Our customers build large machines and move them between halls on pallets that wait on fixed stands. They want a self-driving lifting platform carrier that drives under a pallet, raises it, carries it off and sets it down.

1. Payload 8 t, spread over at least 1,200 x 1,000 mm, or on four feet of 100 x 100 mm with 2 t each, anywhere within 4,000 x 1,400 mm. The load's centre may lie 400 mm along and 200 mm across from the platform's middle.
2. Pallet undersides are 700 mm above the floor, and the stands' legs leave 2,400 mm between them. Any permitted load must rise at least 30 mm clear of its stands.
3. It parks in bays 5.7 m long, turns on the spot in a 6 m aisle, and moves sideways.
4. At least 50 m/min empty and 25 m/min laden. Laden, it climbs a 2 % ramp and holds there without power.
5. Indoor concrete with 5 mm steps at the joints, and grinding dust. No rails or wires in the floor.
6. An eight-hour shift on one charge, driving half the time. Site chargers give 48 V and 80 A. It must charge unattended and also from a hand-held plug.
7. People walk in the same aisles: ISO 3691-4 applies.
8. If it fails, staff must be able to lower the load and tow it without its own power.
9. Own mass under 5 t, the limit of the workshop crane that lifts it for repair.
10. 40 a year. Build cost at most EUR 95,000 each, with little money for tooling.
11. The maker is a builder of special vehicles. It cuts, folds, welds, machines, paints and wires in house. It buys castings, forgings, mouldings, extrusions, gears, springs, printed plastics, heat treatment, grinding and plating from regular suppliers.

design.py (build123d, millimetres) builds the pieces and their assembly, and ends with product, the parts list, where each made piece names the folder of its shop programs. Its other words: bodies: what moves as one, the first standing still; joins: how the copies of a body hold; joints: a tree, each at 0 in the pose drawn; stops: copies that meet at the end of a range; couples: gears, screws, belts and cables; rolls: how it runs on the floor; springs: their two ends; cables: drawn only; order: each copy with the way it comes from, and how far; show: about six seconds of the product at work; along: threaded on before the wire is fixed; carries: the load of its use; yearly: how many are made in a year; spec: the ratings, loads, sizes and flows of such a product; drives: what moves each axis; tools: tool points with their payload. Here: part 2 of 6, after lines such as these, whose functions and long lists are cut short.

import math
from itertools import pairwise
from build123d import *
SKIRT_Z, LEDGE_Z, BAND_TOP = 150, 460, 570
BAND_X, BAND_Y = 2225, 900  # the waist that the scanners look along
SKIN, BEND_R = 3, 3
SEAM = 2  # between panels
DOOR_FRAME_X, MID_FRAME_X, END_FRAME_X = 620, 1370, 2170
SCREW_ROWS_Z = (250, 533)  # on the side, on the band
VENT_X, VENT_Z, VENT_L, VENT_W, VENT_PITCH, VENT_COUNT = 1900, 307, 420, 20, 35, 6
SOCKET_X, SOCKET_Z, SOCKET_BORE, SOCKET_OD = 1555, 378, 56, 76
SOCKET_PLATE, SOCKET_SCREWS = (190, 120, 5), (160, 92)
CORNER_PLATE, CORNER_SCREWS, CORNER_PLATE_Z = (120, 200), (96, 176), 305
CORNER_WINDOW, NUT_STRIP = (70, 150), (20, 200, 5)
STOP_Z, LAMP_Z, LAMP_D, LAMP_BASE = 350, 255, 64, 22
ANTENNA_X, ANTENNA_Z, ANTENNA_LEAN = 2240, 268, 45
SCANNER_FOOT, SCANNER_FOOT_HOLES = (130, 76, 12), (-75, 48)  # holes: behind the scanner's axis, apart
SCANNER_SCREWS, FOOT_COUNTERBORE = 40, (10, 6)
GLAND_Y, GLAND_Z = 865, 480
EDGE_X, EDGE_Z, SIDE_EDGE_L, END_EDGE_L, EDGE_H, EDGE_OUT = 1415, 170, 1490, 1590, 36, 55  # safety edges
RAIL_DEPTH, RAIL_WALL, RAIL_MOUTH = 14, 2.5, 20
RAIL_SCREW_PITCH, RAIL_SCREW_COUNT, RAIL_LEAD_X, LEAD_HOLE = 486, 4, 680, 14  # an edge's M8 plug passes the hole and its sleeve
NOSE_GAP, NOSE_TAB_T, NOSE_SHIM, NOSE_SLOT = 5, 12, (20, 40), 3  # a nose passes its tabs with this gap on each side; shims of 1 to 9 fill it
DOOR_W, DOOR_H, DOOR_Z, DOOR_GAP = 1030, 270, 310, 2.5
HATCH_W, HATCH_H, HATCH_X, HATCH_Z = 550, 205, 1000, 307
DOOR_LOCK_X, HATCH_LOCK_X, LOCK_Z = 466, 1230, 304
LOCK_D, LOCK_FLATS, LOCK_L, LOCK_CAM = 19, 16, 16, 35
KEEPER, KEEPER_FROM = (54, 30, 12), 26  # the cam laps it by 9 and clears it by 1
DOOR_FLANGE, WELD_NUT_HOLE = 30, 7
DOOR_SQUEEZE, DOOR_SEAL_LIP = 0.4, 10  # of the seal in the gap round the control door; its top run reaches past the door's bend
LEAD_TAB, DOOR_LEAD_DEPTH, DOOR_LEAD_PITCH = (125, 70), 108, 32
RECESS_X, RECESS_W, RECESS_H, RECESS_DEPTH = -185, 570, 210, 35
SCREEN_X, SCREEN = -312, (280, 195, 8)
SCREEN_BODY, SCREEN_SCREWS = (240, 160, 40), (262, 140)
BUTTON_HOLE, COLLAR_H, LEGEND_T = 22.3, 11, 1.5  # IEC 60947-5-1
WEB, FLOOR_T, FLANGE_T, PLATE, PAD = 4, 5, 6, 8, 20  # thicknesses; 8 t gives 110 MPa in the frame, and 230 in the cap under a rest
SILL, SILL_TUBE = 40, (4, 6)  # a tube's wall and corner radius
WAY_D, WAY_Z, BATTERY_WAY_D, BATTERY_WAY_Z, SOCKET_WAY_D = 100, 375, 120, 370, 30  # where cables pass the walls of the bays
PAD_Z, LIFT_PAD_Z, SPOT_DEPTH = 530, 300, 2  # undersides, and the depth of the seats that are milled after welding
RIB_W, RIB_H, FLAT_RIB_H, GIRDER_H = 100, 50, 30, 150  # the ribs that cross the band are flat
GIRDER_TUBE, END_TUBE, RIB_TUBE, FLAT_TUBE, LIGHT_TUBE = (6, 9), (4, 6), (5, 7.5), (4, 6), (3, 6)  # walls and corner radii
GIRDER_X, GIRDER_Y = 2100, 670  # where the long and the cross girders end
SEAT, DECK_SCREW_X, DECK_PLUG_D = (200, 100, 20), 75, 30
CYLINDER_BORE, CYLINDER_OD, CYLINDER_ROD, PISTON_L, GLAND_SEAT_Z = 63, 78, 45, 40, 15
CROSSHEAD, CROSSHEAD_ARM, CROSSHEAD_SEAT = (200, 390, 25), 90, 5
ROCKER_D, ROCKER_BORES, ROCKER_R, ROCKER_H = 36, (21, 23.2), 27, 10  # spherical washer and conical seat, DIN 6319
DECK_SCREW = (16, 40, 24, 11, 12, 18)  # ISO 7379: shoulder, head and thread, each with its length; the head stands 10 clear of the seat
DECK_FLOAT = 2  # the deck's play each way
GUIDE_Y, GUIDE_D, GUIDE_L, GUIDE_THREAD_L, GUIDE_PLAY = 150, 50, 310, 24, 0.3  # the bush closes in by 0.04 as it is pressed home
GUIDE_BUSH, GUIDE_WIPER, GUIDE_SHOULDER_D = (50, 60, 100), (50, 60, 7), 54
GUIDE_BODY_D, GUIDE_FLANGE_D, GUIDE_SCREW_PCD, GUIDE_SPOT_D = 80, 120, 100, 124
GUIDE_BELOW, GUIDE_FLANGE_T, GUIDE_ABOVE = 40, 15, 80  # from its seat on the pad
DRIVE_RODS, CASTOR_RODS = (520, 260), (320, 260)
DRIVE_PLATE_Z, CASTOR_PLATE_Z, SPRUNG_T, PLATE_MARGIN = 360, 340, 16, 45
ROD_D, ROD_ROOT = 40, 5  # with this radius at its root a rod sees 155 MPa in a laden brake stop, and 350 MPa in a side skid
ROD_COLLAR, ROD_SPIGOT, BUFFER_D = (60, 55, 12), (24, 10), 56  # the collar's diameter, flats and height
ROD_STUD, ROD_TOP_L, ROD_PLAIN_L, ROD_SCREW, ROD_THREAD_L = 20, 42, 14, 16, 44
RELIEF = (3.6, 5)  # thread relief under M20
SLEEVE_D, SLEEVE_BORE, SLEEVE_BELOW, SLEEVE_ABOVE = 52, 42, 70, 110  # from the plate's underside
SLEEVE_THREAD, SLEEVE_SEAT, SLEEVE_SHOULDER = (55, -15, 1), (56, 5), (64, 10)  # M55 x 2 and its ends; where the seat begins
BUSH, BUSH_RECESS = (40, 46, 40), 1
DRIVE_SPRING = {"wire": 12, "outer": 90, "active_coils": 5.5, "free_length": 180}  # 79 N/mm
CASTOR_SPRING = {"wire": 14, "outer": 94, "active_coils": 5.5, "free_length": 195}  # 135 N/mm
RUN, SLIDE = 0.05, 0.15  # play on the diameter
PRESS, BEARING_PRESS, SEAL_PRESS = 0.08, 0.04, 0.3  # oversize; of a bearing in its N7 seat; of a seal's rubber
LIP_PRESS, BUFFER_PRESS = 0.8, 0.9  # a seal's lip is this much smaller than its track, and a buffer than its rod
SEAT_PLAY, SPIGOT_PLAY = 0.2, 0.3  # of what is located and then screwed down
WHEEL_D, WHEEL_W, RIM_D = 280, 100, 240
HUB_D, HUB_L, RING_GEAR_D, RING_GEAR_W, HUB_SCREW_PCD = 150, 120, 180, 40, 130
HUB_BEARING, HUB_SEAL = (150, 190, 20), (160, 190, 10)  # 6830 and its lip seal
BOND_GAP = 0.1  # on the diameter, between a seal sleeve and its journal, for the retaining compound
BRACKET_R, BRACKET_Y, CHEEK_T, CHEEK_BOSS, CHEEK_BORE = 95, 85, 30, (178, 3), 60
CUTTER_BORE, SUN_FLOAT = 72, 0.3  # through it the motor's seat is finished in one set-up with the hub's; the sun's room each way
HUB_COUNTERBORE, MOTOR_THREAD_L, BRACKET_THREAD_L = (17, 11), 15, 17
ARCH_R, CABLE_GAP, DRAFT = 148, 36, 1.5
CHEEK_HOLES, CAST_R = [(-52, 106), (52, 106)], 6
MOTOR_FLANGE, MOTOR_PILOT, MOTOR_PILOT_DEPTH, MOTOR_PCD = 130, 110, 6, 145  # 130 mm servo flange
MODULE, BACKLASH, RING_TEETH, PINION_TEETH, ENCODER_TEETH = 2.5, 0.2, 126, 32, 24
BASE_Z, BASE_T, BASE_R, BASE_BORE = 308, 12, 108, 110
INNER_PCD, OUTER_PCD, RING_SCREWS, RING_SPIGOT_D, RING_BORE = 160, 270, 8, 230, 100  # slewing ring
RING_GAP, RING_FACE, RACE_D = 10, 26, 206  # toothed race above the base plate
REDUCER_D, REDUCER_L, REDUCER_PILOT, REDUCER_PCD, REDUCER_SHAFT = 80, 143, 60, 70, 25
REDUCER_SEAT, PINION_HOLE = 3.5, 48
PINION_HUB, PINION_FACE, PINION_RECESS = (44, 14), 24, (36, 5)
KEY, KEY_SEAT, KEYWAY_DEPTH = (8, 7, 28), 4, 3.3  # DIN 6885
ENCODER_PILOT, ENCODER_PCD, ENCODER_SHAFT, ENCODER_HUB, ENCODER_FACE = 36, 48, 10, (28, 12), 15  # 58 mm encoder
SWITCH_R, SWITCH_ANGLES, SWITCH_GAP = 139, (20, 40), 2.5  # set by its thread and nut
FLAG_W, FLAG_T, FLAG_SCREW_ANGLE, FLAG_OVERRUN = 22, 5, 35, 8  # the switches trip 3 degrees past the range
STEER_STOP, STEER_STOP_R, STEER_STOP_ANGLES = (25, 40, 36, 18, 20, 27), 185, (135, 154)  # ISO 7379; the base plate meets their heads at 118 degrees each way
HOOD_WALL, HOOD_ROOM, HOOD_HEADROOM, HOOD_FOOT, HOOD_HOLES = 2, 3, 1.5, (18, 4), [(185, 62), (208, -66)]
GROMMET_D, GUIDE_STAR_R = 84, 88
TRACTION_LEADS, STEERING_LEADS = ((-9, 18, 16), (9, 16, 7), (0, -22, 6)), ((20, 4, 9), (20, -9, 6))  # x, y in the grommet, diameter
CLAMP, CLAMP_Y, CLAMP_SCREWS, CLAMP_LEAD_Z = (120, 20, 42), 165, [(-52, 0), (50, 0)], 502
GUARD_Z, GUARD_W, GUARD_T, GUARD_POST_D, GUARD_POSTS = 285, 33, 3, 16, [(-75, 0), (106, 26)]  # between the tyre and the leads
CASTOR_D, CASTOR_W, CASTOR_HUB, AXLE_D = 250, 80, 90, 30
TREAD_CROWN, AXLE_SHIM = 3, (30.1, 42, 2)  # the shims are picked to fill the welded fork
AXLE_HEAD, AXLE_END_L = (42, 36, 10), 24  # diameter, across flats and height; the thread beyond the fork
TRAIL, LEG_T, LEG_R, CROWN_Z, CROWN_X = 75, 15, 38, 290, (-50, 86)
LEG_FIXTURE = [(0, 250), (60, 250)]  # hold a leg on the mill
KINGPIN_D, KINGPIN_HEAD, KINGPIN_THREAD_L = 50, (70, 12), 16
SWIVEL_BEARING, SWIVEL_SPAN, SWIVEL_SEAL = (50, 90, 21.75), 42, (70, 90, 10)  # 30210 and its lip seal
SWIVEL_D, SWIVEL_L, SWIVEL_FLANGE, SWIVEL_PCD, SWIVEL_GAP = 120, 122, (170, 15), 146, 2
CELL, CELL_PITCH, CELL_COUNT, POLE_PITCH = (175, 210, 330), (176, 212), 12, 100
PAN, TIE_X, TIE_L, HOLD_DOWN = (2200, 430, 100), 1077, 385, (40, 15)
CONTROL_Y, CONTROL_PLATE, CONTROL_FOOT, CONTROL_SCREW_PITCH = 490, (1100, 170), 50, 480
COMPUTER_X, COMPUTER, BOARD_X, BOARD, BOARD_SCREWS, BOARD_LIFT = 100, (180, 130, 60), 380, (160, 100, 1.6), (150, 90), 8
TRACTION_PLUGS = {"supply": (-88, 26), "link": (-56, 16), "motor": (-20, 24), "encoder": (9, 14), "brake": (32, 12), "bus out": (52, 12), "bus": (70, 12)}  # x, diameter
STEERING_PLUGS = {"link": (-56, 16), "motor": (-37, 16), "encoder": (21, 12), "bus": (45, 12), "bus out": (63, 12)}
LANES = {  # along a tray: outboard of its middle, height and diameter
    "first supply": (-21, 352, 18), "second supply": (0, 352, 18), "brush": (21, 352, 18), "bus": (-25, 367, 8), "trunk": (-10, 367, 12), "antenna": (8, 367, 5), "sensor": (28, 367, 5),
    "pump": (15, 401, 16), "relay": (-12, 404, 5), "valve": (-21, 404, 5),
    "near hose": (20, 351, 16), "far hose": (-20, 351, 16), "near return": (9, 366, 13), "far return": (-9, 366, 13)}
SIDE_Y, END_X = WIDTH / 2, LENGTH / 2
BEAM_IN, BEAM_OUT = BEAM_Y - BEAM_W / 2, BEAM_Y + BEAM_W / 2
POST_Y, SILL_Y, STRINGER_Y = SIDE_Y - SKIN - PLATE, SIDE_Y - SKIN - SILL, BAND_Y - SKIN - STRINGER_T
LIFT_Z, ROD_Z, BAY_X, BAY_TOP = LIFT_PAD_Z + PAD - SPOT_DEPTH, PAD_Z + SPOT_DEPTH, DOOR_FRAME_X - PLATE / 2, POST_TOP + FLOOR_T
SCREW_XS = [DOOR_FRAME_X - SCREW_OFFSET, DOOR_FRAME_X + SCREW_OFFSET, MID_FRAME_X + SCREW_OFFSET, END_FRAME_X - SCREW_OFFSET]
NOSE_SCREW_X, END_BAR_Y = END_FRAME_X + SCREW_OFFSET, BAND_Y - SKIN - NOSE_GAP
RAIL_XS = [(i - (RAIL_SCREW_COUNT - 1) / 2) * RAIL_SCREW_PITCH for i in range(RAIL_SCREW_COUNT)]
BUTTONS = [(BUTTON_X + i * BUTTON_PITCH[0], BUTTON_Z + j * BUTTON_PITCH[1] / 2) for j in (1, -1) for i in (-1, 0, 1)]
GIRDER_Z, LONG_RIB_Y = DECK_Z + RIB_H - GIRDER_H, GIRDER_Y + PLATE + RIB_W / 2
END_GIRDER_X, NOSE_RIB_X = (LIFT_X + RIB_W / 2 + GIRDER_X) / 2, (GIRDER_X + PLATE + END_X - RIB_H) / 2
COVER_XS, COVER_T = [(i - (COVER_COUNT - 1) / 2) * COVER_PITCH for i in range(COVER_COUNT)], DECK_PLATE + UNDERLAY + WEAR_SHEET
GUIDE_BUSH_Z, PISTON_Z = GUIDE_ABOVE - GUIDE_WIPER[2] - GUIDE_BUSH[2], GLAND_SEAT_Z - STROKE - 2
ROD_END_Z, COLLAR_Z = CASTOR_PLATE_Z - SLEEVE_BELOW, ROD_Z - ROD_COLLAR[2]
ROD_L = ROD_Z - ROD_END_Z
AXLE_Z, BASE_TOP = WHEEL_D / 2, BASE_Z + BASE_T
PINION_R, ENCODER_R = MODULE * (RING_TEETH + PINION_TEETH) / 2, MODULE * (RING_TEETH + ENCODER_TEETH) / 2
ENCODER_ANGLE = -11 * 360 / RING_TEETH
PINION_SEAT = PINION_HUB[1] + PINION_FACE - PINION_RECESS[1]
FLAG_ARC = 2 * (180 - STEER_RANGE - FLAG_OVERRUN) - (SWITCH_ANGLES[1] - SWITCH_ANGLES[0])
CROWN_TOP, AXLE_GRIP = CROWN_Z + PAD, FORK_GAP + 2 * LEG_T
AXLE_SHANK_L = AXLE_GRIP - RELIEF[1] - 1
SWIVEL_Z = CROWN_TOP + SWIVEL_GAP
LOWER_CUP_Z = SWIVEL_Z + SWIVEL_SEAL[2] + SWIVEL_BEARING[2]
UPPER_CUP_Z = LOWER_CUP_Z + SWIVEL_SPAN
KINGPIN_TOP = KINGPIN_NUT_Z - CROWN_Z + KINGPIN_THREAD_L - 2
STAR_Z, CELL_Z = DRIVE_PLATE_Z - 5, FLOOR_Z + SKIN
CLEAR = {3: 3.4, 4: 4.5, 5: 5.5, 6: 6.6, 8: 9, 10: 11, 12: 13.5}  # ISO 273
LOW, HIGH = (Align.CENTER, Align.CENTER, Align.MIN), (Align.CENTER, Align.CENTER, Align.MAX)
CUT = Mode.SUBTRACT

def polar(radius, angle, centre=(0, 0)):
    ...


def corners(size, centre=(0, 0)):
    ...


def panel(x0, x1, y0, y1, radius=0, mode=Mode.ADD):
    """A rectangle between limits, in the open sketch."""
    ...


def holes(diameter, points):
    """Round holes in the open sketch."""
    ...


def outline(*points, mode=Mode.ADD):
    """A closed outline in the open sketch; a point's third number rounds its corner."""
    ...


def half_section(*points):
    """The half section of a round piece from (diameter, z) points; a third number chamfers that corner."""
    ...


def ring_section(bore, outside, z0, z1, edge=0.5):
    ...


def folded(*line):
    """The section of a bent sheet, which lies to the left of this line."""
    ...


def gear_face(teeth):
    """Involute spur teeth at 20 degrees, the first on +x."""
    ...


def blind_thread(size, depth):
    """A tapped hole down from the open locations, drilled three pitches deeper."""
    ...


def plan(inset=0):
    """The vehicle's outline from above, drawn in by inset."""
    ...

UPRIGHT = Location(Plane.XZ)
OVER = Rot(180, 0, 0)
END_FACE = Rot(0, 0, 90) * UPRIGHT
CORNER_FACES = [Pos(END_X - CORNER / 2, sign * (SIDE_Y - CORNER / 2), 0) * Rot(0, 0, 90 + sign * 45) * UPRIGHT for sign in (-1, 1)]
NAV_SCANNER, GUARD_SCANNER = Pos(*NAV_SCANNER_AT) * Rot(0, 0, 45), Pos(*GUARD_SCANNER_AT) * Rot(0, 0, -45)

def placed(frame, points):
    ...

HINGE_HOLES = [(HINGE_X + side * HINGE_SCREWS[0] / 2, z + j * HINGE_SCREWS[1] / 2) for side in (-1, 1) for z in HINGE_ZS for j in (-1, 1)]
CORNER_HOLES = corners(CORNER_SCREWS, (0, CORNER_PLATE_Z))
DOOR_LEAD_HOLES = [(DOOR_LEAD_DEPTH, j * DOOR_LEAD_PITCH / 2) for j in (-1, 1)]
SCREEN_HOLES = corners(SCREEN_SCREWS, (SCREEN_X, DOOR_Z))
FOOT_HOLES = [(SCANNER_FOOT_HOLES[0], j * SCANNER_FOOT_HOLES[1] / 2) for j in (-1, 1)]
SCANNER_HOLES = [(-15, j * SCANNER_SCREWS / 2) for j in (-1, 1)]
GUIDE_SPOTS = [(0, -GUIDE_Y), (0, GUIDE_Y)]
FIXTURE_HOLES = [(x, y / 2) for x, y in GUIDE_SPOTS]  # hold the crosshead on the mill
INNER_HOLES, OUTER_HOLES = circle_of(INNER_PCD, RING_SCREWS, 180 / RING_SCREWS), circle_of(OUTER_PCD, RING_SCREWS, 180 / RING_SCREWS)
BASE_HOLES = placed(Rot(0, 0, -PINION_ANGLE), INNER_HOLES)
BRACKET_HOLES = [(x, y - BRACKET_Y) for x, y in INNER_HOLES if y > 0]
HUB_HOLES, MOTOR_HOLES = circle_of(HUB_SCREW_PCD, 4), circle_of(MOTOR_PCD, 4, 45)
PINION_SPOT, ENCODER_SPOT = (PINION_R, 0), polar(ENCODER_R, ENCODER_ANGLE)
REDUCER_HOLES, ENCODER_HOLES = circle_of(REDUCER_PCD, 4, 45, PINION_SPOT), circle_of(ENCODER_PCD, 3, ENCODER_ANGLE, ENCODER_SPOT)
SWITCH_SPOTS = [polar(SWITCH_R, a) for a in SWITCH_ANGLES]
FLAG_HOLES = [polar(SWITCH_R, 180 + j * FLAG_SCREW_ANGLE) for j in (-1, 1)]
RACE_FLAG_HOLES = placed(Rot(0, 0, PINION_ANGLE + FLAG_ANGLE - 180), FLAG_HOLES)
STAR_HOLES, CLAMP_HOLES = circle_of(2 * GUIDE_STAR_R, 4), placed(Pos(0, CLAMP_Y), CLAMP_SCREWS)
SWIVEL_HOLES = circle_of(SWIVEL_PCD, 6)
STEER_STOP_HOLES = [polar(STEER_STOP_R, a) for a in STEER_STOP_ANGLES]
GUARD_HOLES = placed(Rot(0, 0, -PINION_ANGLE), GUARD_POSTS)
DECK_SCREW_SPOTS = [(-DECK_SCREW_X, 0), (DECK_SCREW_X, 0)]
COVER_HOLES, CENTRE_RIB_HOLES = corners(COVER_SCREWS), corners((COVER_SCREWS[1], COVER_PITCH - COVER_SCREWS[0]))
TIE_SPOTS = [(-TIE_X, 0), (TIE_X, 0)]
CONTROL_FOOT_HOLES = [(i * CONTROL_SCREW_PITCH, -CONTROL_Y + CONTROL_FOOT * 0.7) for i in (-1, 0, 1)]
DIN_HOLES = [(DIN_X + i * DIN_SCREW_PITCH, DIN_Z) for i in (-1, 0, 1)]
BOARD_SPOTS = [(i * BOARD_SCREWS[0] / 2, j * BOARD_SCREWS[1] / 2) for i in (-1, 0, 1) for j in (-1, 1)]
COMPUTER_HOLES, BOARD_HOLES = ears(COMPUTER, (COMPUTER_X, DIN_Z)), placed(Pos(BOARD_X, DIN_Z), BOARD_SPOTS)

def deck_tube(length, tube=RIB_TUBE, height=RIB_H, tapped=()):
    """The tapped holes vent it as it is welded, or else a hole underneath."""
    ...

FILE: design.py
def make_nose_rib():
    return deck_tube(2 * (END_X - RIB_H - NOSE_RIB_X), FLAT_TUBE, FLAT_RIB_H)


def make_centre_rib():
    return deck_tube(2 * BEAM_IN, tapped=CENTRE_RIB_HOLES)


def make_short_rib():
    return deck_tube(GIRDER_Y + PLATE - BEAM_OUT)


def make_edge_rib():
    return deck_tube(SIDE_Y - RIB_H - LONG_RIB_Y - RIB_W / 2, FLAT_TUBE, FLAT_RIB_H)


def make_deck_seat():
    with BuildPart() as seat:
        with BuildSketch():
            RectangleRounded(*SEAT[:2], 25)
            holes(24, [(0, 0)])  # clear of the head of the piston rod's screw
            holes(DECK_SCREW[0] + 2 * DECK_FLOAT, DECK_SCREW_SPOTS)
        extrude(amount=SEAT[2])
    return seat.part


# Covers and doors: on each, y is the height and z = 0 the outer face


def side_panel(x0, x1, cutouts):
    """The side, stepped in to the band."""
    setback = SIDE_Y - BAND_Y
    screws = [(sign * x, z) for sign in (-1, 1) for x in SCREW_XS for z in SCREW_ROWS_Z if x0 < sign * x < x1]
    with BuildPart() as cover:
        extrude(Plane.YZ.offset(x0 + SEAM / 2) * folded((BAND_TOP, -setback), (LEDGE_Z, -setback), (LEDGE_Z, 0), (SKIRT_Z, 0)), x1 - x0 - SEAM, dir=(1, 0, 0))
        extrude(cutouts, -SKIN, mode=CUT)
        with Locations(*screws):
            Hole(CLEAR[6] / 2)
    return cover.part


def wheel_bay_cutouts(sign):
    with BuildSketch() as cutouts:
        with Locations((sign * VENT_X, VENT_Z)), GridLocations(0, VENT_PITCH, 1, VENT_COUNT):
            SlotOverall(VENT_L, VENT_W)
        with Locations((sign * SOCKET_X, SOCKET_Z)):
            Circle(SOCKET_BORE / 2)
            with GridLocations(*SOCKET_SCREWS, 2, 2):
                Circle(CLEAR[8] / 2)
        with Locations(*[(sign * EDGE_X + x, EDGE_Z) for x in RAIL_XS]):
            Circle(CLEAR[5] / 2)
        with Locations((sign * (EDGE_X + RAIL_LEAD_X), EDGE_Z)):
            Circle(LEAD_HOLE / 2)
    return cutouts.sketch


def make_vent_panel():
    return side_panel(-END_FRAME_X, -DOOR_FRAME_X, wheel_bay_cutouts(-1))


def make_hatch_panel():
    with BuildSketch() as cutouts:
        add(wheel_bay_cutouts(1))
        with Locations((HATCH_X, HATCH_Z)):
            Rectangle(HATCH_W + 2 * DOOR_GAP, HATCH_H + 2 * DOOR_GAP)
    return side_panel(DOOR_FRAME_X, END_FRAME_X, cutouts.sketch)


def make_door_panel():
    with BuildSketch() as cutouts:
        with Locations((0, DOOR_Z)):
            Rectangle(DOOR_W + 2 * DOOR_GAP, DOOR_H + 2 * DOOR_GAP)
        with Locations(*HINGE_HOLES[:4]):
            Circle(CLEAR[5] / 2)
    return side_panel(-DOOR_FRAME_X, DOOR_FRAME_X, cutouts.sketch)


def lock_hole(x):
    with BuildSketch() as hole:
        with Locations((x, LOCK_Z)):
            Circle(LOCK_D / 2 + 0.1)
            Rectangle(2 * LOCK_D, LOCK_FLATS + 0.2, mode=Mode.INTERSECT)
    return hole.sketch


def make_pump_door():
    """Its top edge is folded in; its lower edge shuts against the sill."""
    top, bottom = DOOR_Z + DOOR_H / 2, DOOR_Z - DOOR_H / 2
    with BuildPart() as door:
        extrude(Plane.YZ * folded((top, -DOOR_FLANGE), (top, 0), (bottom, 0)), DOOR_W / 2, both=True)
        extrude(lock_hole(DOOR_LOCK_X), -SKIN, mode=CUT)
        with Locations(*HINGE_HOLES[4:]):
            Hole(CLEAR[5] / 2)
    return door.part


def make_control_door():
    with BuildPart() as door:
        add(make_pump_door())
        with Locations((RECESS_X, DOOR_Z)):
            Box(RECESS_W, RECESS_H, SKIN, align=HIGH, mode=CUT)
    return door.part


def make_hatch():
    with BuildPart() as hatch:
        with BuildSketch():
            with Locations((HATCH_X, HATCH_Z)):
                RectangleRounded(HATCH_W, HATCH_H, 2)
            add(lock_hole(HATCH_LOCK_X), mode=CUT)
        extrude(amount=-SKIN)
    return hatch.part


def make_lead_tab():
    """It stands in from the control door, on +x, and holds the glands of the door's two leads."""
    with BuildPart() as tab:
        with BuildSketch():
            outline((SKIN, -LEAD_TAB[1] / 2), (SKIN + LEAD_TAB[0], -LEAD_TAB[1] / 2, 12), (SKIN + LEAD_TAB[0], LEAD_TAB[1] / 2, 12), (SKIN, LEAD_TAB[1] / 2))
            holes(16.2, DOOR_LEAD_HOLES)  # for M16 glands
        extrude(amount=-SKIN)
    return tab.part


def pan(width, length, depth):
    """A tray folded up from one sheet, with its inside sizes; its floor's top is z = 0."""
    with BuildPart() as tray:
        for plane, across, along in ((Plane.XZ, width, length), (Plane.YZ, length, width)):
            side = across / 2 + SKIN
            extrude(plane * folded((-side, depth), (-side, -SKIN), (side, -SKIN), (side, depth)), along / 2 - BEND_R, both=True)
            with BuildSketch(plane):
                for sign in (-1, 1):
                    panel(sign * across / 2, sign * side, BEND_R + 2, depth)
            extrude(amount=along / 2 - 0.3, both=True)
    return tray.part


def make_control_pan():
    with BuildPart() as recess:
        with Locations((RECESS_X, DOOR_Z)):
            add(pan(RECESS_W, RECESS_H, RECESS_DEPTH - SKIN))
        with BuildSketch():
            with Locations((SCREEN_X, DOOR_Z)):
                RectangleRounded(SCREEN_BODY[0] + 2, SCREEN_BODY[1] + 2, 3)
            with Locations(*SCREEN_HOLES):
                Circle(CLEAR[4] / 2)
            with Locations(*BUTTONS):
                Circle(BUTTON_HOLE / 2)
        extrude(amount=-SKIN, mode=CUT)
    return recess.part


def make_lock_keeper():
    """The leaf shuts against its front, and the cam hooks behind it"""
    with BuildPart() as keeper:
        with BuildSketch():
            RectangleRounded(*KEEPER[:2], 3)
        extrude(amount=KEEPER[2])
    return keeper.part


def make_socket_plate():
    with BuildPart() as plate:
        with BuildSketch():
            RectangleRounded(*SOCKET_PLATE[:2], 10)
            holes(SOCKET_BORE, [(0, 0)])
            holes(CLEAR[8], corners(SOCKET_SCREWS))
        extrude(amount=SOCKET_PLATE[2])
    return plate.part


def nose_slot(z):
    """It lets the nose shift along the vehicle, and the screw's head covers it"""
    with BuildSketch(Plane.XZ) as slot:
        with Locations((NOSE_SCREW_X, z)):
            SlotCenterToCenter(NOSE_SLOT, CLEAR[6])
    return slot.sketch


def make_nose_wrap():
    x0 = END_FRAME_X + SEAM / 2
    with BuildPart() as wrap:
        extrude(Plane.XY.offset(SKIRT_Z) * folded((x0, -SIDE_Y), *plan()[:4], (x0, SIDE_Y)), LEDGE_Z - SKIRT_Z, dir=(0, 0, 1))
        with BuildSketch(*CORNER_FACES):
            with Locations((0, CORNER_PLATE_Z)):
                RectangleRounded(*CORNER_WINDOW, 15)
            with Locations(*CORNER_HOLES):
                Circle(CLEAR[5] / 2)
        extrude(amount=-SKIN, mode=CUT)
        with BuildSketch(Pos(END_X, 0) * END_FACE):
            with Locations(*[(x, EDGE_Z) for x in RAIL_XS]):
                Circle(CLEAR[5] / 2)
            with Locations((RAIL_LEAD_X, EDGE_Z)):
                Circle(LEAD_HOLE / 2)
        extrude(amount=-SKIN, mode=CUT)
        extrude(nose_slot(SCREW_ROWS_Z[0]), SIDE_Y, both=True, mode=CUT)
        with Locations(UPRIGHT * Pos(ANTENNA_X, ANTENNA_Z, -SIDE_Y)):
            Hole(6.5 / 2, 2 * SKIN)
    return wrap.part


def make_nose_shelf():
    x0 = END_FRAME_X + SEAM / 2
    with BuildPart() as shelf:
        with BuildSketch():
            outline((x0, SKIN - SIDE_Y), *[(*p, BEND_R) for p in plan(SKIN)[:4]], (x0, SIDE_Y - SKIN))
            panel(x0 - 20, BAND_X - 15, -STRINGER_Y - NOSE_GAP - 1, STRINGER_Y + NOSE_GAP + 1, 5, CUT)
            holes(WELD_NUT_HOLE, placed(NAV_SCANNER, FOOT_HOLES))
            holes(CLEAR[5], placed(GUARD_SCANNER, SCANNER_HOLES))
        extrude(amount=SKIN)
    return shelf.part


def make_band_cap():
    x0 = END_FRAME_X + SEAM / 2
    with BuildPart() as cap:
        extrude(Plane.XY.offset(LEDGE_Z) * folded((x0, -BAND_Y), (BAND_X, -BAND_Y), (BAND_X, BAND_Y), (x0, BAND_Y)), BAND_TOP - LEDGE_Z, dir=(0, 0, 1))
        extrude(nose_slot(SCREW_ROWS_Z[1]), BAND_Y, both=True, mode=CUT)
        with Locations(*[END_FACE * Pos(y, GLAND_Z, BAND_X) for y in (-GLAND_Y, GLAND_Y)]):
            Hole(16.2 / 2, 2 * SKIN)  # for an M16 gland
    return cap.part


def make_corner_plate():
    with BuildPart() as plate:
        with BuildSketch():
            with Locations((0, CORNER_PLATE_Z)):
                RectangleRounded(*CORNER_PLATE, 8)
            holes(CLEAR[5], CORNER_HOLES)
            holes(BUTTON_HOLE, [(0, STOP_Z), (0, LAMP_Z)])
        extrude(amount=SKIN)
    return plate.part


def make_nut_strip():
    """Behind the nose's corner face, it takes two screws of the corner plate."""
    with BuildPart() as strip:
        with BuildSketch():
            RectangleRounded(*NUT_STRIP[:2], 3)
            holes(5, [(0, j * CORNER_SCREWS[1] / 2) for j in (-1, 1)])  # M5
        extrude(amount=NUT_STRIP[2])
    return strip.part


def make_scanner_foot():
    length, width, thickness = SCANNER_FOOT
    with BuildPart() as foot:
        with BuildSketch():
            panel(width / 2 - length, width / 2, -width / 2, width / 2, 20)
            holes(CLEAR[5], FOOT_HOLES + SCANNER_HOLES)
        extrude(amount=thickness)
        with Locations(*[Pos(*p) * OVER for p in SCANNER_HOLES]):
            CounterBoreHole(CLEAR[5] / 2, FOOT_COUNTERBORE[0] / 2, FOOT_COUNTERBORE[1])
    return foot.part


def rail_section():
    half, lip = EDGE_H / 2, RAIL_MOUTH / 2
    side = [(half, 0), (half, RAIL_DEPTH), (lip, RAIL_DEPTH), (lip, RAIL_DEPTH - RAIL_WALL), (half - RAIL_WALL, RAIL_DEPTH - RAIL_WALL), (half - RAIL_WALL, RAIL_WALL)]
    return side + [(-y, z) for y, z in reversed(side)]


def edge_rail(length):
    with BuildPart() as rail:
        with BuildSketch(Plane.YZ):
            outline(*rail_section())
        extrude(amount=length / 2, both=True)
        with Locations(*[(x, 0, 0) for x in RAIL_XS]):
            Hole(CLEAR[5] / 2)
        with Locations((RAIL_LEAD_X, 0, 0)):
            Hole(LEAD_HOLE / 2)
    return rail.part


def make_side_rail():
    return edge_rail(SIDE_EDGE_L)


def make_end_rail():
    return edge_rail(END_EDGE_L)


# Suspension


def make_guide_rod():
    """It hangs from its seat in the pad at z = 0, held by its flats while the nut is tightened. The screw in its lower end draws up the springs."""
    shank, spigot, (collar_d, flats, collar_l) = ROD_D - SLIDE, ROD_SPIGOT[0] - RUN, ROD_COLLAR
    with BuildPart() as rod:
        revolve(half_section(
            (0, -ROD_L), (shank, -ROD_L, 1.5), (shank, -collar_l), (collar_d, -collar_l, 1), (collar_d, 0, 0.5), (spigot, 0),
            (spigot, ROD_SPIGOT[1], 1), (ROD_STUD, ROD_SPIGOT[1]), (ROD_STUD, ROD_TOP_L, 2), (0, ROD_TOP_L)), Axis.Z)
        fillet(rod.edges().filter_by(GeomType.CIRCLE).filter_by_position(Axis.Z, -collar_l, -collar_l).sort_by(SortBy.RADIUS)[0], ROD_ROOT)
        with GridLocations(0, flats + collar_l, 1, 2):
            Box(collar_d, collar_l, collar_l, align=HIGH, mode=CUT)
        with Locations(Pos(0, 0, -ROD_L) * OVER):
            blind_thread(ROD_SCREW, ROD_THREAD_L)
    return rod.part


def make_guide_sleeve():
    """A nut clamps it in the sprung plate, whose underside is z = 0; the bushes in its ends stand 138 apart."""
    (thread_d, thread_z, _), (seat_d, seat_z), (shoulder_d, shoulder_l) = SLEEVE_THREAD, SLEEVE_SEAT, SLEEVE_SHOULDER
    seat, bore, depth, top = seat_d - RUN, BUSH[1] - PRESS, BUSH[2] + BUSH_RECESS, SPRUNG_T + shoulder_l
    with BuildPart() as sleeve:
        revolve(half_section(
            (bore, -SLEEVE_BELOW, 0.5), (SLEEVE_D, -SLEEVE_BELOW, 0.5), (SLEEVE_D, thread_z), (thread_d, thread_z, 1), (thread_d, seat_z), (seat, seat_z, 0.5),
            (seat, SPRUNG_T), (shoulder_d, SPRUNG_T, 0.5), (shoulder_d, top, 2), (SLEEVE_D, top, 2), (SLEEVE_D, SLEEVE_ABOVE, 0.5), (bore, SLEEVE_ABOVE, 0.5),
            (bore, SLEEVE_ABOVE - depth), (SLEEVE_BORE, SLEEVE_ABOVE - depth), (SLEEVE_BORE, depth - SLEEVE_BELOW), (bore, depth - SLEEVE_BELOW)), Axis.Z)
    return sleeve.part


def coil_spring(sizes, length):
    with BuildPart() as spring:
        Cylinder(sizes["outer"] / 2, length, align=LOW)
        Hole(sizes["outer"] / 2 - sizes["wire"])
    return spring.part


def make_drive_spring():
    return coil_spring(DRIVE_SPRING, ROD_Z - DRIVE_PLATE_Z - SPRUNG_T)


def make_castor_spring():
    return coil_spring(CASTOR_SPRING, ROD_Z - CASTOR_PLATE_Z - SPRUNG_T)


def sprung_plate(rods, bore, screw_holes, windows=(), stop_holes=()):
    with BuildPart() as plate:
        with BuildSketch():
            RectangleRounded(rods[0] + 2 * PLATE_MARGIN, rods[1] + 2 * PLATE_MARGIN, PLATE_MARGIN)
            holes(SLEEVE_SEAT[0], corners(rods))
            holes(bore, [(0, 0)])
            holes(CLEAR[10], screw_holes)
            for limits in windows:
                panel(*limits, 25, CUT)
            if stop_holes:
                holes(STEER_STOP[4], stop_holes)  # M20
        extrude(amount=SPRUNG_T)
        seats = [e for e in plate.edges().filter_by(GeomType.CIRCLE) if e.is_closed and e.radius > SLEEVE_D / 2 and e.center().Z > 1]
        chamfer(seats, 0.5)
    return plate.part

def make_drive_plate():
    return sprung_plate(DRIVE_RODS, RING_SPIGOT_D + SPIGOT_PLAY, OUTER_HOLES, [(sign * 200, sign * 275, -70, 70) for sign in (-1, 1)], STEER_STOP_HOLES)


def make_castor_plate():
    return sprung_plate(CASTOR_RODS, SWIVEL_D + SPIGOT_PLAY, SWIVEL_HOLES)




def bracket_casting(stock=0):
    """Half of the wheel bracket as cast, with stock on the faces that are machined. y is up from the axle, z = 0 the outer face."""
    top, reach, wall = BASE_Z - AXLE_Z + stock, BRACKET_Y - CABLE_GAP / 2, CHEEK_T - CHEEK_BOSS[1]
    with BuildPart() as casting:
        with BuildSketch():
            Circle(BRACKET_R)
            panel(-BRACKET_R, BRACKET_R, 0, top + 2)
        extrude(amount=-reach, taper=DRAFT)
        with Locations((0, 0, -wall)):  # room for the wheel
            room = half_section((0, 0), (2 * ARCH_R, 0), (2 * ARCH_R + 4, -reach), (0, -reach))
            add(Solid.revolve(room.fillet_2d(CAST_R, [room.vertices().sort_by_distance((ARCH_R, 0, 0))[0]]), 360, Axis.Z), mode=CUT)
            Cone(CHEEK_BOSS[0] / 2 - CHEEK_BOSS[1] - stock, CHEEK_BOSS[0] / 2, CHEEK_BOSS[1] + stock, align=HIGH)
        with BuildSketch(Plane.XY.offset(-reach)):  # cable way
            panel(-CABLE_GAP / 2 - 2, CABLE_GAP / 2 + 2, ARCH_R - 6, top + 20, 6)
        extrude(amount=reach, taper=DRAFT, mode=CUT)
        Cone(CHEEK_BORE / 2 + 2, CHEEK_BORE / 2, 2 * CHEEK_T, align=HIGH, mode=CUT)
        if stock:
            extrude(casting.faces().sort_by(Axis.Z)[-1], stock, taper=2 * DRAFT)
    return casting.part


def make_wheel_bracket():
    top, seat, pilot = BASE_Z - AXLE_Z, HUB_L / 2 - BRACKET_Y, MOTOR_PILOT + RUN
    with BuildPart() as bracket:
        add(bracket_casting())
        split(bisect_by=Plane.XZ.offset(-top))
        revolve(half_section((0, 0), (pilot + 1, 0), (pilot, -0.5), (pilot, -MOTOR_PILOT_DEPTH), (0, -MOTOR_PILOT_DEPTH)), Axis.Z, mode=CUT)
        revolve(half_section((0, seat), (HUB_D + RUN, seat), (HUB_D + RUN, 0.5 - CHEEK_T), (HUB_D + RUN + 1, -CHEEK_T), (0, -CHEEK_T)), Axis.Z, mode=CUT)
        Hole(CUTTER_BORE / 2)
        with Locations(*HUB_HOLES):
            Hole(CLEAR[10] / 2)
            Cylinder(HUB_COUNTERBORE[0] / 2, HUB_COUNTERBORE[1], align=HIGH, mode=CUT)
        with Locations(*CHEEK_HOLES):
            Hole(CLEAR[8] / 2)  # to hold it on the mill
        with Locations(*MOTOR_HOLES):
            blind_thread(8, MOTOR_THREAD_L)
        with Locations(*[Pos(x, top, z) * Rot(-90, 0, 0) for x, z in BRACKET_HOLES]):
            blind_thread(10, BRACKET_THREAD_L)
    return bracket.part


def make_wheel_rim():
    land, edge, seat = RING_GEAR_W / 2, WHEEL_W / 2, HUB_BEARING[1] - BEARING_PRESS
    side = [(RING_GEAR_D, land, 0.5), (seat, land), (seat, edge, 1), (RIM_D, edge, 1)]
    with BuildPart() as rim:
        revolve(half_section(*side, *[(d, -z, *rest) for d, z, *rest in reversed(side)]), Axis.Z)
        with BuildSketch():
            panel(0, RING_GEAR_D / 2 + KEYWAY_DEPTH, -KEY[0] / 2, KEY[0] / 2)
        extrude(amount=land, both=True, mode=CUT)
    return rim.part


def make_seal_sleeve():
    """The track of a hub seal. It slides on the journal up to the bearing's inner ring and is bonded there, so no press loads the reducer."""
    with BuildPart() as sleeve:
        revolve(ring_section(HUB_D + BOND_GAP, HUB_SEAL[0], 0, BRACKET_Y - CHEEK_T - RING_GEAR_W / 2 - HUB_BEARING[2] - SEAT_PLAY, 1), Axis.Z)
    return sleeve.part


def make_base_plate():
    """Between slewing ring and bracket; it carries the steering drive, on +x."""
    reach, half = PINION_R + REDUCER_D / 2 + 8, REDUCER_D / 2 + 10
    with BuildPart() as plate:
        with BuildSketch():
            outline((0, -BASE_R), (*polar(ENCODER_R + 42, ENCODER_ANGLE - 12), 30), (reach, -half - 20, 80), (reach, half, 50), (*polar(SWITCH_R + 30, SWITCH_ANGLES[1] + 5), 30), (0, BASE_R))
            Circle(BASE_R)
            holes(BASE_BORE + SPIGOT_PLAY, [(0, 0)])
            holes(CLEAR[10], BASE_HOLES)
            holes(PINION_HOLE, [PINION_SPOT])
            holes(CLEAR[6], REDUCER_HOLES)
            holes(ENCODER_PILOT + RUN, [ENCODER_SPOT])
            holes(CLEAR[4], ENCODER_HOLES)
            holes(12, SWITCH_SPOTS)  # M12 x 1
            holes(5, HOOD_HOLES + GUARD_HOLES)  # M5
        extrude(amount=BASE_T)
        with Locations(PINION_SPOT):
            Cylinder((REDUCER_PILOT + RUN) / 2, REDUCER_SEAT, align=LOW, mode=CUT)
    return plate.part


def make_steering_pinion():
    top = PINION_HUB[1] + PINION_FACE
    with BuildPart() as pinion:
        extrude(Pos(0, 0, PINION_HUB[1]) * gear_face(PINION_TEETH), PINION_FACE, dir=(0, 0, 1))
        Cylinder(PINION_HUB[0] / 2, PINION_HUB[1], align=LOW)
        revolve(half_section((0, 0), (REDUCER_SHAFT + 1, 0), (REDUCER_SHAFT, 0.5), (REDUCER_SHAFT, PINION_SEAT), (PINION_RECESS[0], PINION_SEAT), (PINION_RECESS[0], top), (0, top)), Axis.Z, mode=CUT)
        with BuildSketch():
            panel(0, REDUCER_SHAFT / 2 + KEYWAY_DEPTH, -KEY[0] / 2, KEY[0] / 2)
        extrude(amount=PINION_SEAT, mode=CUT)
    return pinion.part


def make_encoder_gear():
    with BuildPart() as gear:
        extrude(Pos(0, 0, ENCODER_HUB[1]) * gear_face(ENCODER_TEETH), ENCODER_FACE, dir=(0, 0, 1))
        Cylinder(ENCODER_HUB[0] / 2, ENCODER_HUB[1], align=LOW)
        Hole(ENCODER_SHAFT / 2)
        with Locations(Pos(0, 0, ENCODER_HUB[1] / 2) * Rot(0, 90, 0)):
            Cylinder(4 / 2, ENCODER_HUB[0], align=LOW, mode=CUT)  # M4 set screw
    return gear.part


def make_gear_hood():
    """It keeps fingers from the two meshes, and stands on the base plate."""
    room_h = RING_GAP + PINION_FACE + HOOD_HEADROOM
    with BuildSketch() as room:
        for spot, teeth in ((PINION_SPOT, PINION_TEETH), (ENCODER_SPOT, ENCODER_TEETH)):
            SlotArc(Edge.make_line((0, 0), spot), MODULE * (teeth + 2) + 2 * HOOD_ROOM)
        outline((0, 0), PINION_SPOT, ENCODER_SPOT)
    with BuildPart() as hood:
        with BuildSketch():
            add(room.sketch)
            offset(amount=HOOD_WALL)
        extrude(amount=room_h + HOOD_WALL)
        with BuildSketch():
            for spot in HOOD_HOLES:
                SlotArc(Edge.make_line(PINION_SPOT, spot), HOOD_FOOT[0])
            holes(CLEAR[5], HOOD_HOLES)
        extrude(amount=HOOD_FOOT[1])
        extrude(room.sketch, room_h, mode=CUT)
        Hole(MODULE * (RING_TEETH + 2) / 2 + HOOD_ROOM)
    return hood.part


def make_limit_flag():
    with BuildPart() as flag:
        with BuildSketch():
            SlotArc(Edge.make_circle(SWITCH_R, start_angle=180 - FLAG_ARC / 2, end_angle=180 + FLAG_ARC / 2), FLAG_W)
            holes(CLEAR[5], FLAG_HOLES)
        extrude(amount=FLAG_T)
    return flag.part


def make_cable_guide():
    """A star on the inner race, which leads the cables down the steering axis."""
    with BuildPart() as guide:
        with BuildSketch():
            outline(*[(*polar(r, 45 * i), radius) for i, (r, radius) in enumerate([(GUIDE_STAR_R + 22, 10), (GROMMET_D / 2 + 12, 40)] * 4)])
            holes(GROMMET_D, [(0, 0)])
            holes(CLEAR[5], STAR_HOLES)
        extrude(amount=SKIN)
    return guide.part


def make_lead_guard():
    """A floor under the leads where they pass over the tyre. It hangs from the base plate, between the bracket halves and in their cable ways."""
    (back, _), (front, side) = GUARD_POSTS
    radius = GUARD_POST_D / 2
    with BuildPart() as guard:
        with BuildSketch():
            panel(back - 2 * radius, front + radius, -GUARD_W / 2, GUARD_W / 2, radius)
            panel(front - radius, front + radius, 0, side)
            RectangleRounded(GUARD_W, WHEEL_W + 10, 4)
        extrude(amount=GUARD_T)
        with Locations(*GUARD_POSTS):
            Cylinder(radius, BASE_Z - GUARD_Z, align=LOW)
            Hole(CLEAR[5] / 2)
    return guard.part


# Castor but for the wheels


def make_fork_crown():
    with BuildPart() as crown:
        with BuildSketch():
            panel(CROWN_X[0] - 6, CROWN_X[1] + 6, -AXLE_GRIP / 2 - 12, AXLE_GRIP / 2 + 12, 12)
            holes(KINGPIN_D, [(0, 0)])
        extrude(amount=PAD)
    return crown.part


def make_fork_leg():
    axle = (TRAIL, CASTOR_D / 2)
    with BuildPart() as leg:
        with BuildSketch():
            outline((CROWN_X[0], CROWN_Z), (CROWN_X[0], CROWN_Z - 30), polar(LEG_R, 215, axle), polar(LEG_R, 5, axle), (CROWN_X[1], CROWN_Z))
            with Locations(axle):
                Circle(LEG_R)
            holes(AXLE_D, [axle])
            holes(CLEAR[8], LEG_FIXTURE)
        extrude(amount=LEG_T / 2, both=True)
    return leg.part


def make_kingpin():
    top, seat = KINGPIN_TOP, KINGPIN_D + PRESS
    with BuildPart() as pin:
        revolve(half_section((0, -KINGPIN_HEAD[1]), (KINGPIN_HEAD[0], -KINGPIN_HEAD[1], 1), (KINGPIN_HEAD[0], 0), (seat, 0), (seat, PAD - 1), (KINGPIN_D, PAD), (KINGPIN_D, top, 1.5), (0, top)), Axis.Z)
    return pin.part


def make_swivel_sleeve():
    """It carries the load from the crown to the lower bearing, and the seal runs on it."""
    top = SWIVEL_GAP + SWIVEL_SEAL[2]
    with BuildPart() as sleeve:
        revolve(half_section((KINGPIN_D + SEAT_PLAY, 0, 0.5), (SWIVEL_SEAL[0], 0, 0.5), (SWIVEL_SEAL[0], top, 2), (KINGPIN_D + SEAT_PLAY, top, 0.5)), Axis.Z)
    return sleeve.part


def make_swivel_housing():
    cup, flange_top = SWIVEL_BEARING[1] - BEARING_PRESS, CASTOR_PLATE_Z - SWIVEL_Z
    low, high, flange_z = LOWER_CUP_Z - SWIVEL_Z, UPPER_CUP_Z - SWIVEL_Z, flange_top - SWIVEL_FLANGE[1]
    with BuildPart() as housing:
        revolve(half_section(
            (cup, 0, 1), (SWIVEL_D, 0, 1), (SWIVEL_D, flange_z), (SWIVEL_FLANGE[0], flange_z, 1), (SWIVEL_FLANGE[0], flange_top, 1), (SWIVEL_D, flange_top),
            (SWIVEL_D, SWIVEL_L, 1), (cup, SWIVEL_L, 1), (cup, high), (cup - 10, high), (cup - 10, low), (cup, low)), Axis.Z)
        with Locations(*SWIVEL_HOLES):
            Hole(10 / 2, SWIVEL_L)  # M10
    return housing.part


def make_castor_axle():
    shank, relief, end = AXLE_D - RUN, ROD_STUD - RELIEF[0], AXLE_GRIP + AXLE_END_L
    head_d, flats, head_l = AXLE_HEAD
    with BuildPart() as axle:
        revolve(half_section(
            (0, -head_l), (head_d, -head_l, 1), (head_d, 0), (shank, 0), (shank, AXLE_SHANK_L, 1), (relief, AXLE_SHANK_L), (relief, AXLE_SHANK_L + RELIEF[1]),
            (ROD_STUD, AXLE_SHANK_L + RELIEF[1]), (ROD_STUD, end, 2), (0, end)), Axis.Z)
        with GridLocations(0, flats + head_l, 1, 2):
            Box(head_d, head_l, head_l, align=HIGH, mode=CUT)
    return axle.part


# Lift


def make_crosshead():
    """The deck bears on it at one rocker over the piston rod, so that a sagging deck doesn't bind the guides."""
    with BuildPart() as head:
        with BuildSketch():
            RectangleRounded(CROSSHEAD[0], CROSSHEAD_ARM, 25)
            SlotOverall(CROSSHEAD[1], CROSSHEAD_ARM, rotation=90)
            holes(CLEAR[12], [(0, 0), *GUIDE_SPOTS])
            holes(CLEAR[8], FIXTURE_HOLES)
            holes(DECK_SCREW[4], DECK_SCREW_SPOTS)  # M12
        extrude(amount=CROSSHEAD[2])
        for diameter, spots in ((CYLINDER_ROD, [(0, 0)]), (GUIDE_D, GUIDE_SPOTS)):
            with Locations(*spots):
                Cylinder((diameter + SEAT_PLAY) / 2, CROSSHEAD_SEAT, align=LOW, mode=CUT)
    return head.part


def make_guide_shaft():
    with BuildPart() as shaft:
        revolve(half_section((0, -GUIDE_L), (GUIDE_D - GUIDE_PLAY, -GUIDE_L, 2), (GUIDE_D - GUIDE_PLAY, 0, 1), (0, 0)), Axis.Z)
        blind_thread(12, GUIDE_THREAD_L)
    return shaft.part


def make_guide_housing():
    """The bush is pressed down on to a shoulder, and a wiper into each end."""
    seat, wiper_z = GUIDE_BUSH[1] - BEARING_PRESS, GUIDE_WIPER[2] - GUIDE_BELOW
    with BuildPart() as housing:
        revolve(half_section(
            (seat, -GUIDE_BELOW, 1), (GUIDE_BODY_D, -GUIDE_BELOW, 1), (GUIDE_BODY_D, 0), (GUIDE_FLANGE_D, 0, 1), (GUIDE_FLANGE_D, GUIDE_FLANGE_T, 1),
            (GUIDE_BODY_D, GUIDE_FLANGE_T), (GUIDE_BODY_D, GUIDE_ABOVE, 1), (seat, GUIDE_ABOVE, 1),
            (seat, GUIDE_BUSH_Z), (GUIDE_SHOULDER_D, GUIDE_BUSH_Z), (GUIDE_SHOULDER_D, wiper_z), (seat, wiper_z)), Axis.Z)
        with PolarLocations(GUIDE_SCREW_PCD / 2, 4, 45):
            Hole(CLEAR[10] / 2, GUIDE_ABOVE)
    return housing.part


# Carriers of the electrics


def make_battery_tray():
    with BuildPart() as tray:
        add(pan(*PAN))
        with Locations(*TIE_SPOTS):
            Hole(CLEAR[10] / 2)
    return tray.part


def make_hold_down():
    with BuildPart() as bar:
        Box(2 * (TIE_X + 20), *HOLD_DOWN)
        with Locations(*TIE_SPOTS):
            Hole(CLEAR[10] / 2)
    return bar.part


def make_cell_stop():
    """A bar across the tray, against the end cells."""
    with BuildPart() as bar:
        Box(2 * CELL[1], *HOLD_DOWN)
        Hole(CLEAR[10] / 2)
    return bar.part


def make_control_plate():
    width, height = CONTROL_PLATE
    with BuildPart() as plate:
        extrude(Plane.YZ * folded((height, 0), (0, 0), (0, -CONTROL_FOOT)), width / 2, both=True)
        with Locations(*DIN_HOLES, *COMPUTER_HOLES):
            Hole(WELD_NUT_HOLE / 2)
        with Locations(*BOARD_HOLES):
            Hole(3 / 2)  # M3
        with Locations(*[Pos(x, 0, -y - CONTROL_Y) * Rot(90, 0, 0) for x, y in CONTROL_FOOT_HOLES]):
            Hole(CLEAR[6] / 2, 2 * SKIN)
    return plate.part


def make_output_board():
    with BuildPart() as board:
        with BuildSketch():
            Rectangle(*BOARD[:2])
            holes(3.2, BOARD_SPOTS)
        extrude(amount=BOARD[2])
    return board.part


# Bought: fasteners


def make_screw(kind, size, length):
    """ISO 4762 cap, ISO 7380 button or ISO 10642 countersunk screw."""
    key = {3: 2.5, 4: 3, 5: 4, 6: 5, 8: 6, 10: 8, 12: 10, 16: 14}[size]
    if kind == "cap":
        head = {3: 5.5, 4: 7, 5: 8.5, 6: 10, 8: 13, 10: 16, 12: 18, 16: 24}[size]
        top, side = size, [(size, 0), (head, 0), (head, size, size / 10)]
    elif kind == "button":
        head, top, key = {4: 7.6, 5: 9.5, 6: 10.5, 8: 14}[size], 0.55 * size, 0.8 * key
        side = [(size, 0), (head, 0), (head, 0.15 * top), (0.85 * head, 0.55 * top), (0.52 * head, top)]
    else:
        top, key, side = 0, 0.75 * key, [(size, -0.62 * size), (2.24 * size, 0)]
    with BuildPart() as screw:
        revolve(half_section((0, -length), (size, -length, 0.5), *side, (0, top)), Axis.Z)
        with BuildSketch(Plane.XY.offset(top)):
            RegularPolygon(key / 2, 6, major_radius=False)
        extrude(amount=-0.42 * size, mode=CUT)
    return screw.part


def make_nut(size, flats, height, flange=0):
    with BuildPart() as nut:
        with BuildSketch():
            RegularPolygon(flats / 2, 6, major_radius=False)
        extrude(amount=height)
        if flange:
            Cylinder(flange / 2, 0.15 * height, align=LOW)
        Hole(size / 2)
    return nut.part


def make_ring(bore, outside, height):
    with BuildPart() as ring:
        Cylinder(outside / 2, height, align=LOW)
        Hole(bore / 2)
    return ring.part


def make_pin(diameter, length):
    """A set screw or a threaded rod."""
    with BuildPart() as pin:
        revolve(half_section((0, -length), (diameter, -length, 0.5), (diameter, 0, 0.5), (0, 0)), Axis.Z)
    return pin.part


def make_shoulder_screw(diameter, length, head_d, head_h, size, thread_l):
    """z = 0 is the shoulder that it is tightened on."""
    with BuildPart() as screw:
        revolve(half_section((0, -thread_l), (size, -thread_l, 1), (size, 0), (diameter, 0), (diameter, length), (head_d, length), (head_d, length + head_h, 1), (0, length + head_h)), Axis.Z)
        with BuildSketch(Plane.XY.offset(length + head_h)):
            RegularPolygon(diameter // 2 / 2, 6, major_radius=False)
        extrude(amount=-head_h / 2, mode=CUT)
    return screw.part


def rocker_ball():
    """The sphere that the rocker's two halves share."""
    return Pos(0, 0, 1.5 - math.sqrt(ROCKER_R**2 - (ROCKER_D / 2) ** 2)) * Solid.make_sphere(ROCKER_R)


def make_rocker_washer():
    with BuildPart() as washer:
        add(make_ring(ROCKER_BORES[0], ROCKER_D, ROCKER_H))
        add(rocker_ball(), mode=Mode.INTERSECT)
    return washer.part


def make_rocker_seat():
    with BuildPart() as seat:
        revolve(ring_section(ROCKER_BORES[1], ROCKER_D, 2.5, ROCKER_H), Axis.Z)
        add(rocker_ball(), mode=CUT)
    return seat.part


def make_weld_nut():
    """M5, with its pilot in the sheet on -z."""
    with BuildPart() as nut:
        with BuildSketch():
            RegularPolygon(10 / 2, 6, major_radius=False)
        extrude(amount=4)
        Cylinder((WELD_NUT_HOLE - SEAT_PLAY) / 2, 0.7, align=HIGH)
        Hole(5 / 2)
    return nut.part


def make_lock_nut_m5():
    with BuildPart() as nut:
        with BuildSketch():
            RegularPolygon(8 / 2, 6, major_radius=False)
        extrude(amount=4.7)
        with Locations((0, 0, 4.7)):
            Cone(7.5 / 2, 6.4 / 2, 1.5, align=LOW)  # nylon insert
        Hole(5 / 2)
    return nut.part


def make_standoff():
    with BuildPart() as standoff:
        with BuildSketch():
            RegularPolygon(5.5 / 2, 6, major_radius=False)
        extrude(amount=BOARD_LIFT)
        Cylinder(3 / 2, 5, align=HIGH)
        with Locations((0, 0, BOARD_LIFT)):
            Hole(3 / 2, 6)
    return standoff.part


def make_key():
    with BuildPart() as key:
        with BuildSketch(Plane.YZ):
            SlotOverall(KEY[2], KEY[0], rotation=90)
        extrude(amount=KEY[1])
    return key.part


def make_bearing_nut(size, face, outside, height):
    with BuildPart() as nut:
        revolve(half_section((size, 0), (face, 0), (outside, 2.5), (outside, height), (size, height)), Axis.Z)
        with PolarLocations(outside / 2, 4):
            Box(5, 6, 30, mode=CUT)
    return nut.part


# Bought: bearings, seals and wheels


def make_bearing_race(sizes, outer):
    bore, outside, width = sizes
    mean, ball = (bore + outside) / 2, 0.55 * (outside - bore) / 2
    with BuildPart() as race:
        revolve(ring_section(*((mean + 0.3 * (outside - bore) / 2, outside) if outer else (bore, mean - 0.3 * (outside - bore) / 2)), 0, width, 1), Axis.Z)
        with Locations((0, 0, width / 2)):
            Torus(mean / 2, ball / 2 + RUN * outer, mode=CUT if outer else Mode.ADD)
    return race.part


def make_bearing_cup():
    with BuildPart() as cup:
        revolve(half_section((74, 0), (SWIVEL_BEARING[1], 0, 1), (SWIVEL_BEARING[1], 17), (83, 17)), Axis.Z)
    return cup.part


def make_bearing_cone():
    bore, _, width = SWIVEL_BEARING
    with BuildPart() as cone:
        revolve(half_section((bore, width - 20), (74.85, width - 20), (82.9, 17), (76, 19), (64, 19), (64, width), (bore, width, 1)), Axis.Z)
    return cone.part


def make_lip_seal(sizes):
    shaft, outside, width = sizes[0] - LIP_PRESS, sizes[1] + SEAL_PRESS, sizes[2]
    with BuildPart() as seal:
        revolve(half_section((outside, 1), (outside, width), (shaft + 2, width), (shaft, width - 5), (shaft + 4, width - 6), (shaft + 6, width - 2), (outside - 4, width - 2), (outside - 4, 1)), Axis.Z)
    return seal.part


def make_swivel_cap():
    with BuildPart() as cap:
        revolve(half_section((0, 0), (SWIVEL_BEARING[1] + SEAL_PRESS, 0), (SWIVEL_BEARING[1] + SEAL_PRESS, -8, 0.5), (SWIVEL_BEARING[1] - 4, -8), (SWIVEL_BEARING[1] - 4, -2), (0, -2)), Axis.Z)
    return cap.part


def make_bush(bore, outside, length):
    with BuildPart() as bush:
        revolve(ring_section(bore, outside, 0, length), Axis.Z)
    return bush.part


def make_buffer(plate_z, bump):
    """It grips the rod under the collar, at z = 0, and meets the sleeve at the end of the travel."""
    bore, height = ROD_D - SLIDE - BUFFER_PRESS, COLLAR_Z - plate_z - SLEEVE_ABOVE - bump
    with BuildPart() as buffer:
        revolve(half_section((bore, -height, 1), (BUFFER_D, -height, 1), (BUFFER_D, 0, 1), (bore, 0, ROD_ROOT + 0.5)), Axis.Z)
    return buffer.part


def tread(bore, outside, width, crown=0):
    foot, shoulder, edge = bore / 2, outside / 2 - crown, width / 2
    with BuildPart() as band:
        with BuildSketch(Plane.XZ) as section:
            with BuildLine():
                Polyline((shoulder, edge), (foot, edge), (foot, -edge), (shoulder, -edge))
                if crown:
                    ThreePointArc((shoulder, -edge), (outside / 2, 0), (shoulder, edge))
                else:
                    Line((shoulder, -edge), (shoulder, edge))
            make_face()
            fillet(section.vertices().group_by(Axis.X)[-1], 5)
        revolve(axis=Axis.Z)
    return band.part


def make_drive_tyre():
    return tread(RIM_D - PRESS, WHEEL_D, WHEEL_W)  # as sold the band is 0.3 under the rim, and stretches as it is pressed on


def make_castor_tread():
    return tread(224, CASTOR_D, CASTOR_W, TREAD_CROWN)


def make_castor_centre():
    side = [(60, 25), (72, 25), (72, 44), (88, 44), (94, 6), (204, 6), (208, CASTOR_W / 2), (224, CASTOR_W / 2)]
    with BuildPart() as centre:
        revolve(half_section(*side, *[(d, -z) for d, z in reversed(side)]), Axis.Z)
    return centre.part


def make_castor_bearings():
    side = [(38, 25.05), (72 - RUN, 25.05), (72 - RUN, 44), (42, 44), (42, CASTOR_HUB / 2), (AXLE_D, CASTOR_HUB / 2)]
    with BuildPart() as bearings:
        revolve(half_section(*side, *[(d, -z) for d, z in reversed(side)]), Axis.Z)
    return bearings.part


def make_slewing_outer():
    height = DRIVE_PLATE_Z - BASE_TOP - RING_GAP
    with BuildPart() as race:
        extrude(gear_face(RING_TEETH), RING_FACE, dir=(0, 0, 1))
        revolve(half_section((0, RING_FACE), (OUTER_PCD + 30, RING_FACE), (OUTER_PCD + 30, height), (RING_SPIGOT_D, height), (RING_SPIGOT_D, height + 4, 1), (0, height + 4)), Axis.Z)
        Hole(RACE_D / 2 + 0.5)
        with Locations((0, 0, RING_FACE / 2)):
            Torus(RACE_D / 2, 7 + RUN, mode=CUT)
        with Locations(*[(*p, height) for p in OUTER_HOLES]):
            Hole(10 / 2, 25)
        with Locations(*RACE_FLAG_HOLES):
            Hole(5 / 2, 10)
    return race.part


def make_slewing_inner():
    top = STAR_Z - BASE_TOP
    with BuildPart() as race:
        revolve(half_section((RING_BORE, -4), (BASE_BORE, -4, 1), (BASE_BORE, 0), (RACE_D - 1, 0), (RACE_D - 1, top), (RING_BORE, top, 2)), Axis.Z)
        with Locations((0, 0, RING_GAP + RING_FACE / 2)):
            Torus(RACE_D / 2, 7)
        with Locations(*[(*p, top) for p in INNER_HOLES]):
            CounterBoreHole(CLEAR[10] / 2, 18 / 2, 12)
        with Locations(*[(*p, top) for p in STAR_HOLES]):
            Hole(5 / 2, 10)
    return race.part


def make_lead_sleeve():
    """It lines the way of a safety edge's lead through sill, cover and rail."""
    bore, body, length, wall = LEAD_HOLE - 3, LEAD_HOLE - 0.5, SILL + SKIN + 2, SILL_TUBE[0] + 0.3
    with BuildPart() as sleeve:
        revolve(half_section((bore, -1.5, 0.5), (LEAD_HOLE + 4, -1.5), (LEAD_HOLE + 4, 0), (body, 0), (body, wall), (LEAD_HOLE + 0.8, wall), (body, wall + 3), (body, length), (bore, length)), Axis.Z)
    return sleeve.part


def make_grommet():
    waist = GROMMET_D + SEAL_PRESS
    with BuildPart() as grommet:
        revolve(half_section((0, -2.5), (GROMMET_D + 6, -2.5), (GROMMET_D + 6, 0), (waist, 0), (waist, SKIN), (GROMMET_D + 8, SKIN), (GROMMET_D + 8, SKIN + 6, 2), (0, SKIN + 6)), Axis.Z)
        for x, y, diameter in (*TRACTION_LEADS, *STEERING_LEADS, *[(-x, -y, d) for x, y, d in STEERING_LEADS]):
            with Locations((x, y)):
                Hole(diameter / 2)
    return grommet.part


def make_bay_grommet(diameter, ports=()):
    """It is pushed into a wall of the control bay, on +z. ports: x, y and diameter of each cable."""
    with BuildPart() as grommet:
        revolve(half_section((0, -3), (diameter + 8, -3, 1), (diameter + 8, 0), (diameter + SEAL_PRESS, 0), (diameter + SEAL_PRESS, PLATE, 1), (0, PLATE)), Axis.Z)
        for x, y, port_d in ports:
            with Locations((x, y)):
                Hole(port_d / 2)
    return grommet.part


def tray_grommet(end, names):
    lanes = [LANES[name] for name in ("first supply", "second supply", "bus", "trunk", "antenna", *names)]
    return make_bay_grommet(WAY_D, [(-end * y, z - WAY_Z, diameter) for y, z, diameter in lanes])


def make_deck_plug():
    with BuildPart() as plug:
        revolve(half_section((0, -COVER_T), (DECK_PLUG_D + SEAL_PRESS, -COVER_T, 1), (DECK_PLUG_D + SEAL_PRESS, 0), (0, 0)), Axis.Z)
    return plug.part


def make_door_seal():
    with BuildPart() as seal:
        with BuildSketch():
            with Locations((0, DOOR_Z)):
                Rectangle(DOOR_W + 2 * DOOR_GAP, DOOR_H + 2 * DOOR_GAP)
                Rectangle(DOOR_W - 2 * DOOR_SQUEEZE, DOOR_H - 2 * DOOR_SQUEEZE, mode=CUT)
        extrude(amount=-SKIN)
        with BuildSketch():
            panel(-DOOR_W / 2 - DOOR_GAP, DOOR_W / 2 + DOOR_GAP, DOOR_Z + DOOR_H / 2 - DOOR_SQUEEZE, DOOR_Z + DOOR_H / 2 + DOOR_GAP)
        extrude(amount=-DOOR_SEAL_LIP)
    return seal.part


def make_cable_clamp():
    """It hangs under the drive pad and grips a unit's five leads where their loop begins."""
    ports = [TRACTION_PLUGS[name] for name in ("motor", "encoder", "brake")] + [STEERING_PLUGS[name] for name in ("motor", "encoder")]
    with BuildPart() as clamp:
        Box(*CLAMP, align=HIGH)
        with BuildSketch(Plane.XZ):
            for (x, _), (_, _, diameter) in zip(ports, TRACTION_LEADS + STEERING_LEADS):
                with Locations((x, CLAMP_LEAD_Z - PAD_Z)):
                    Circle(diameter / 2)
        extrude(amount=CLAMP[1], both=True, mode=CUT)
        with Locations(*CLAMP_SCREWS):
            Hole(6 / 2, 14)
    return clamp.part
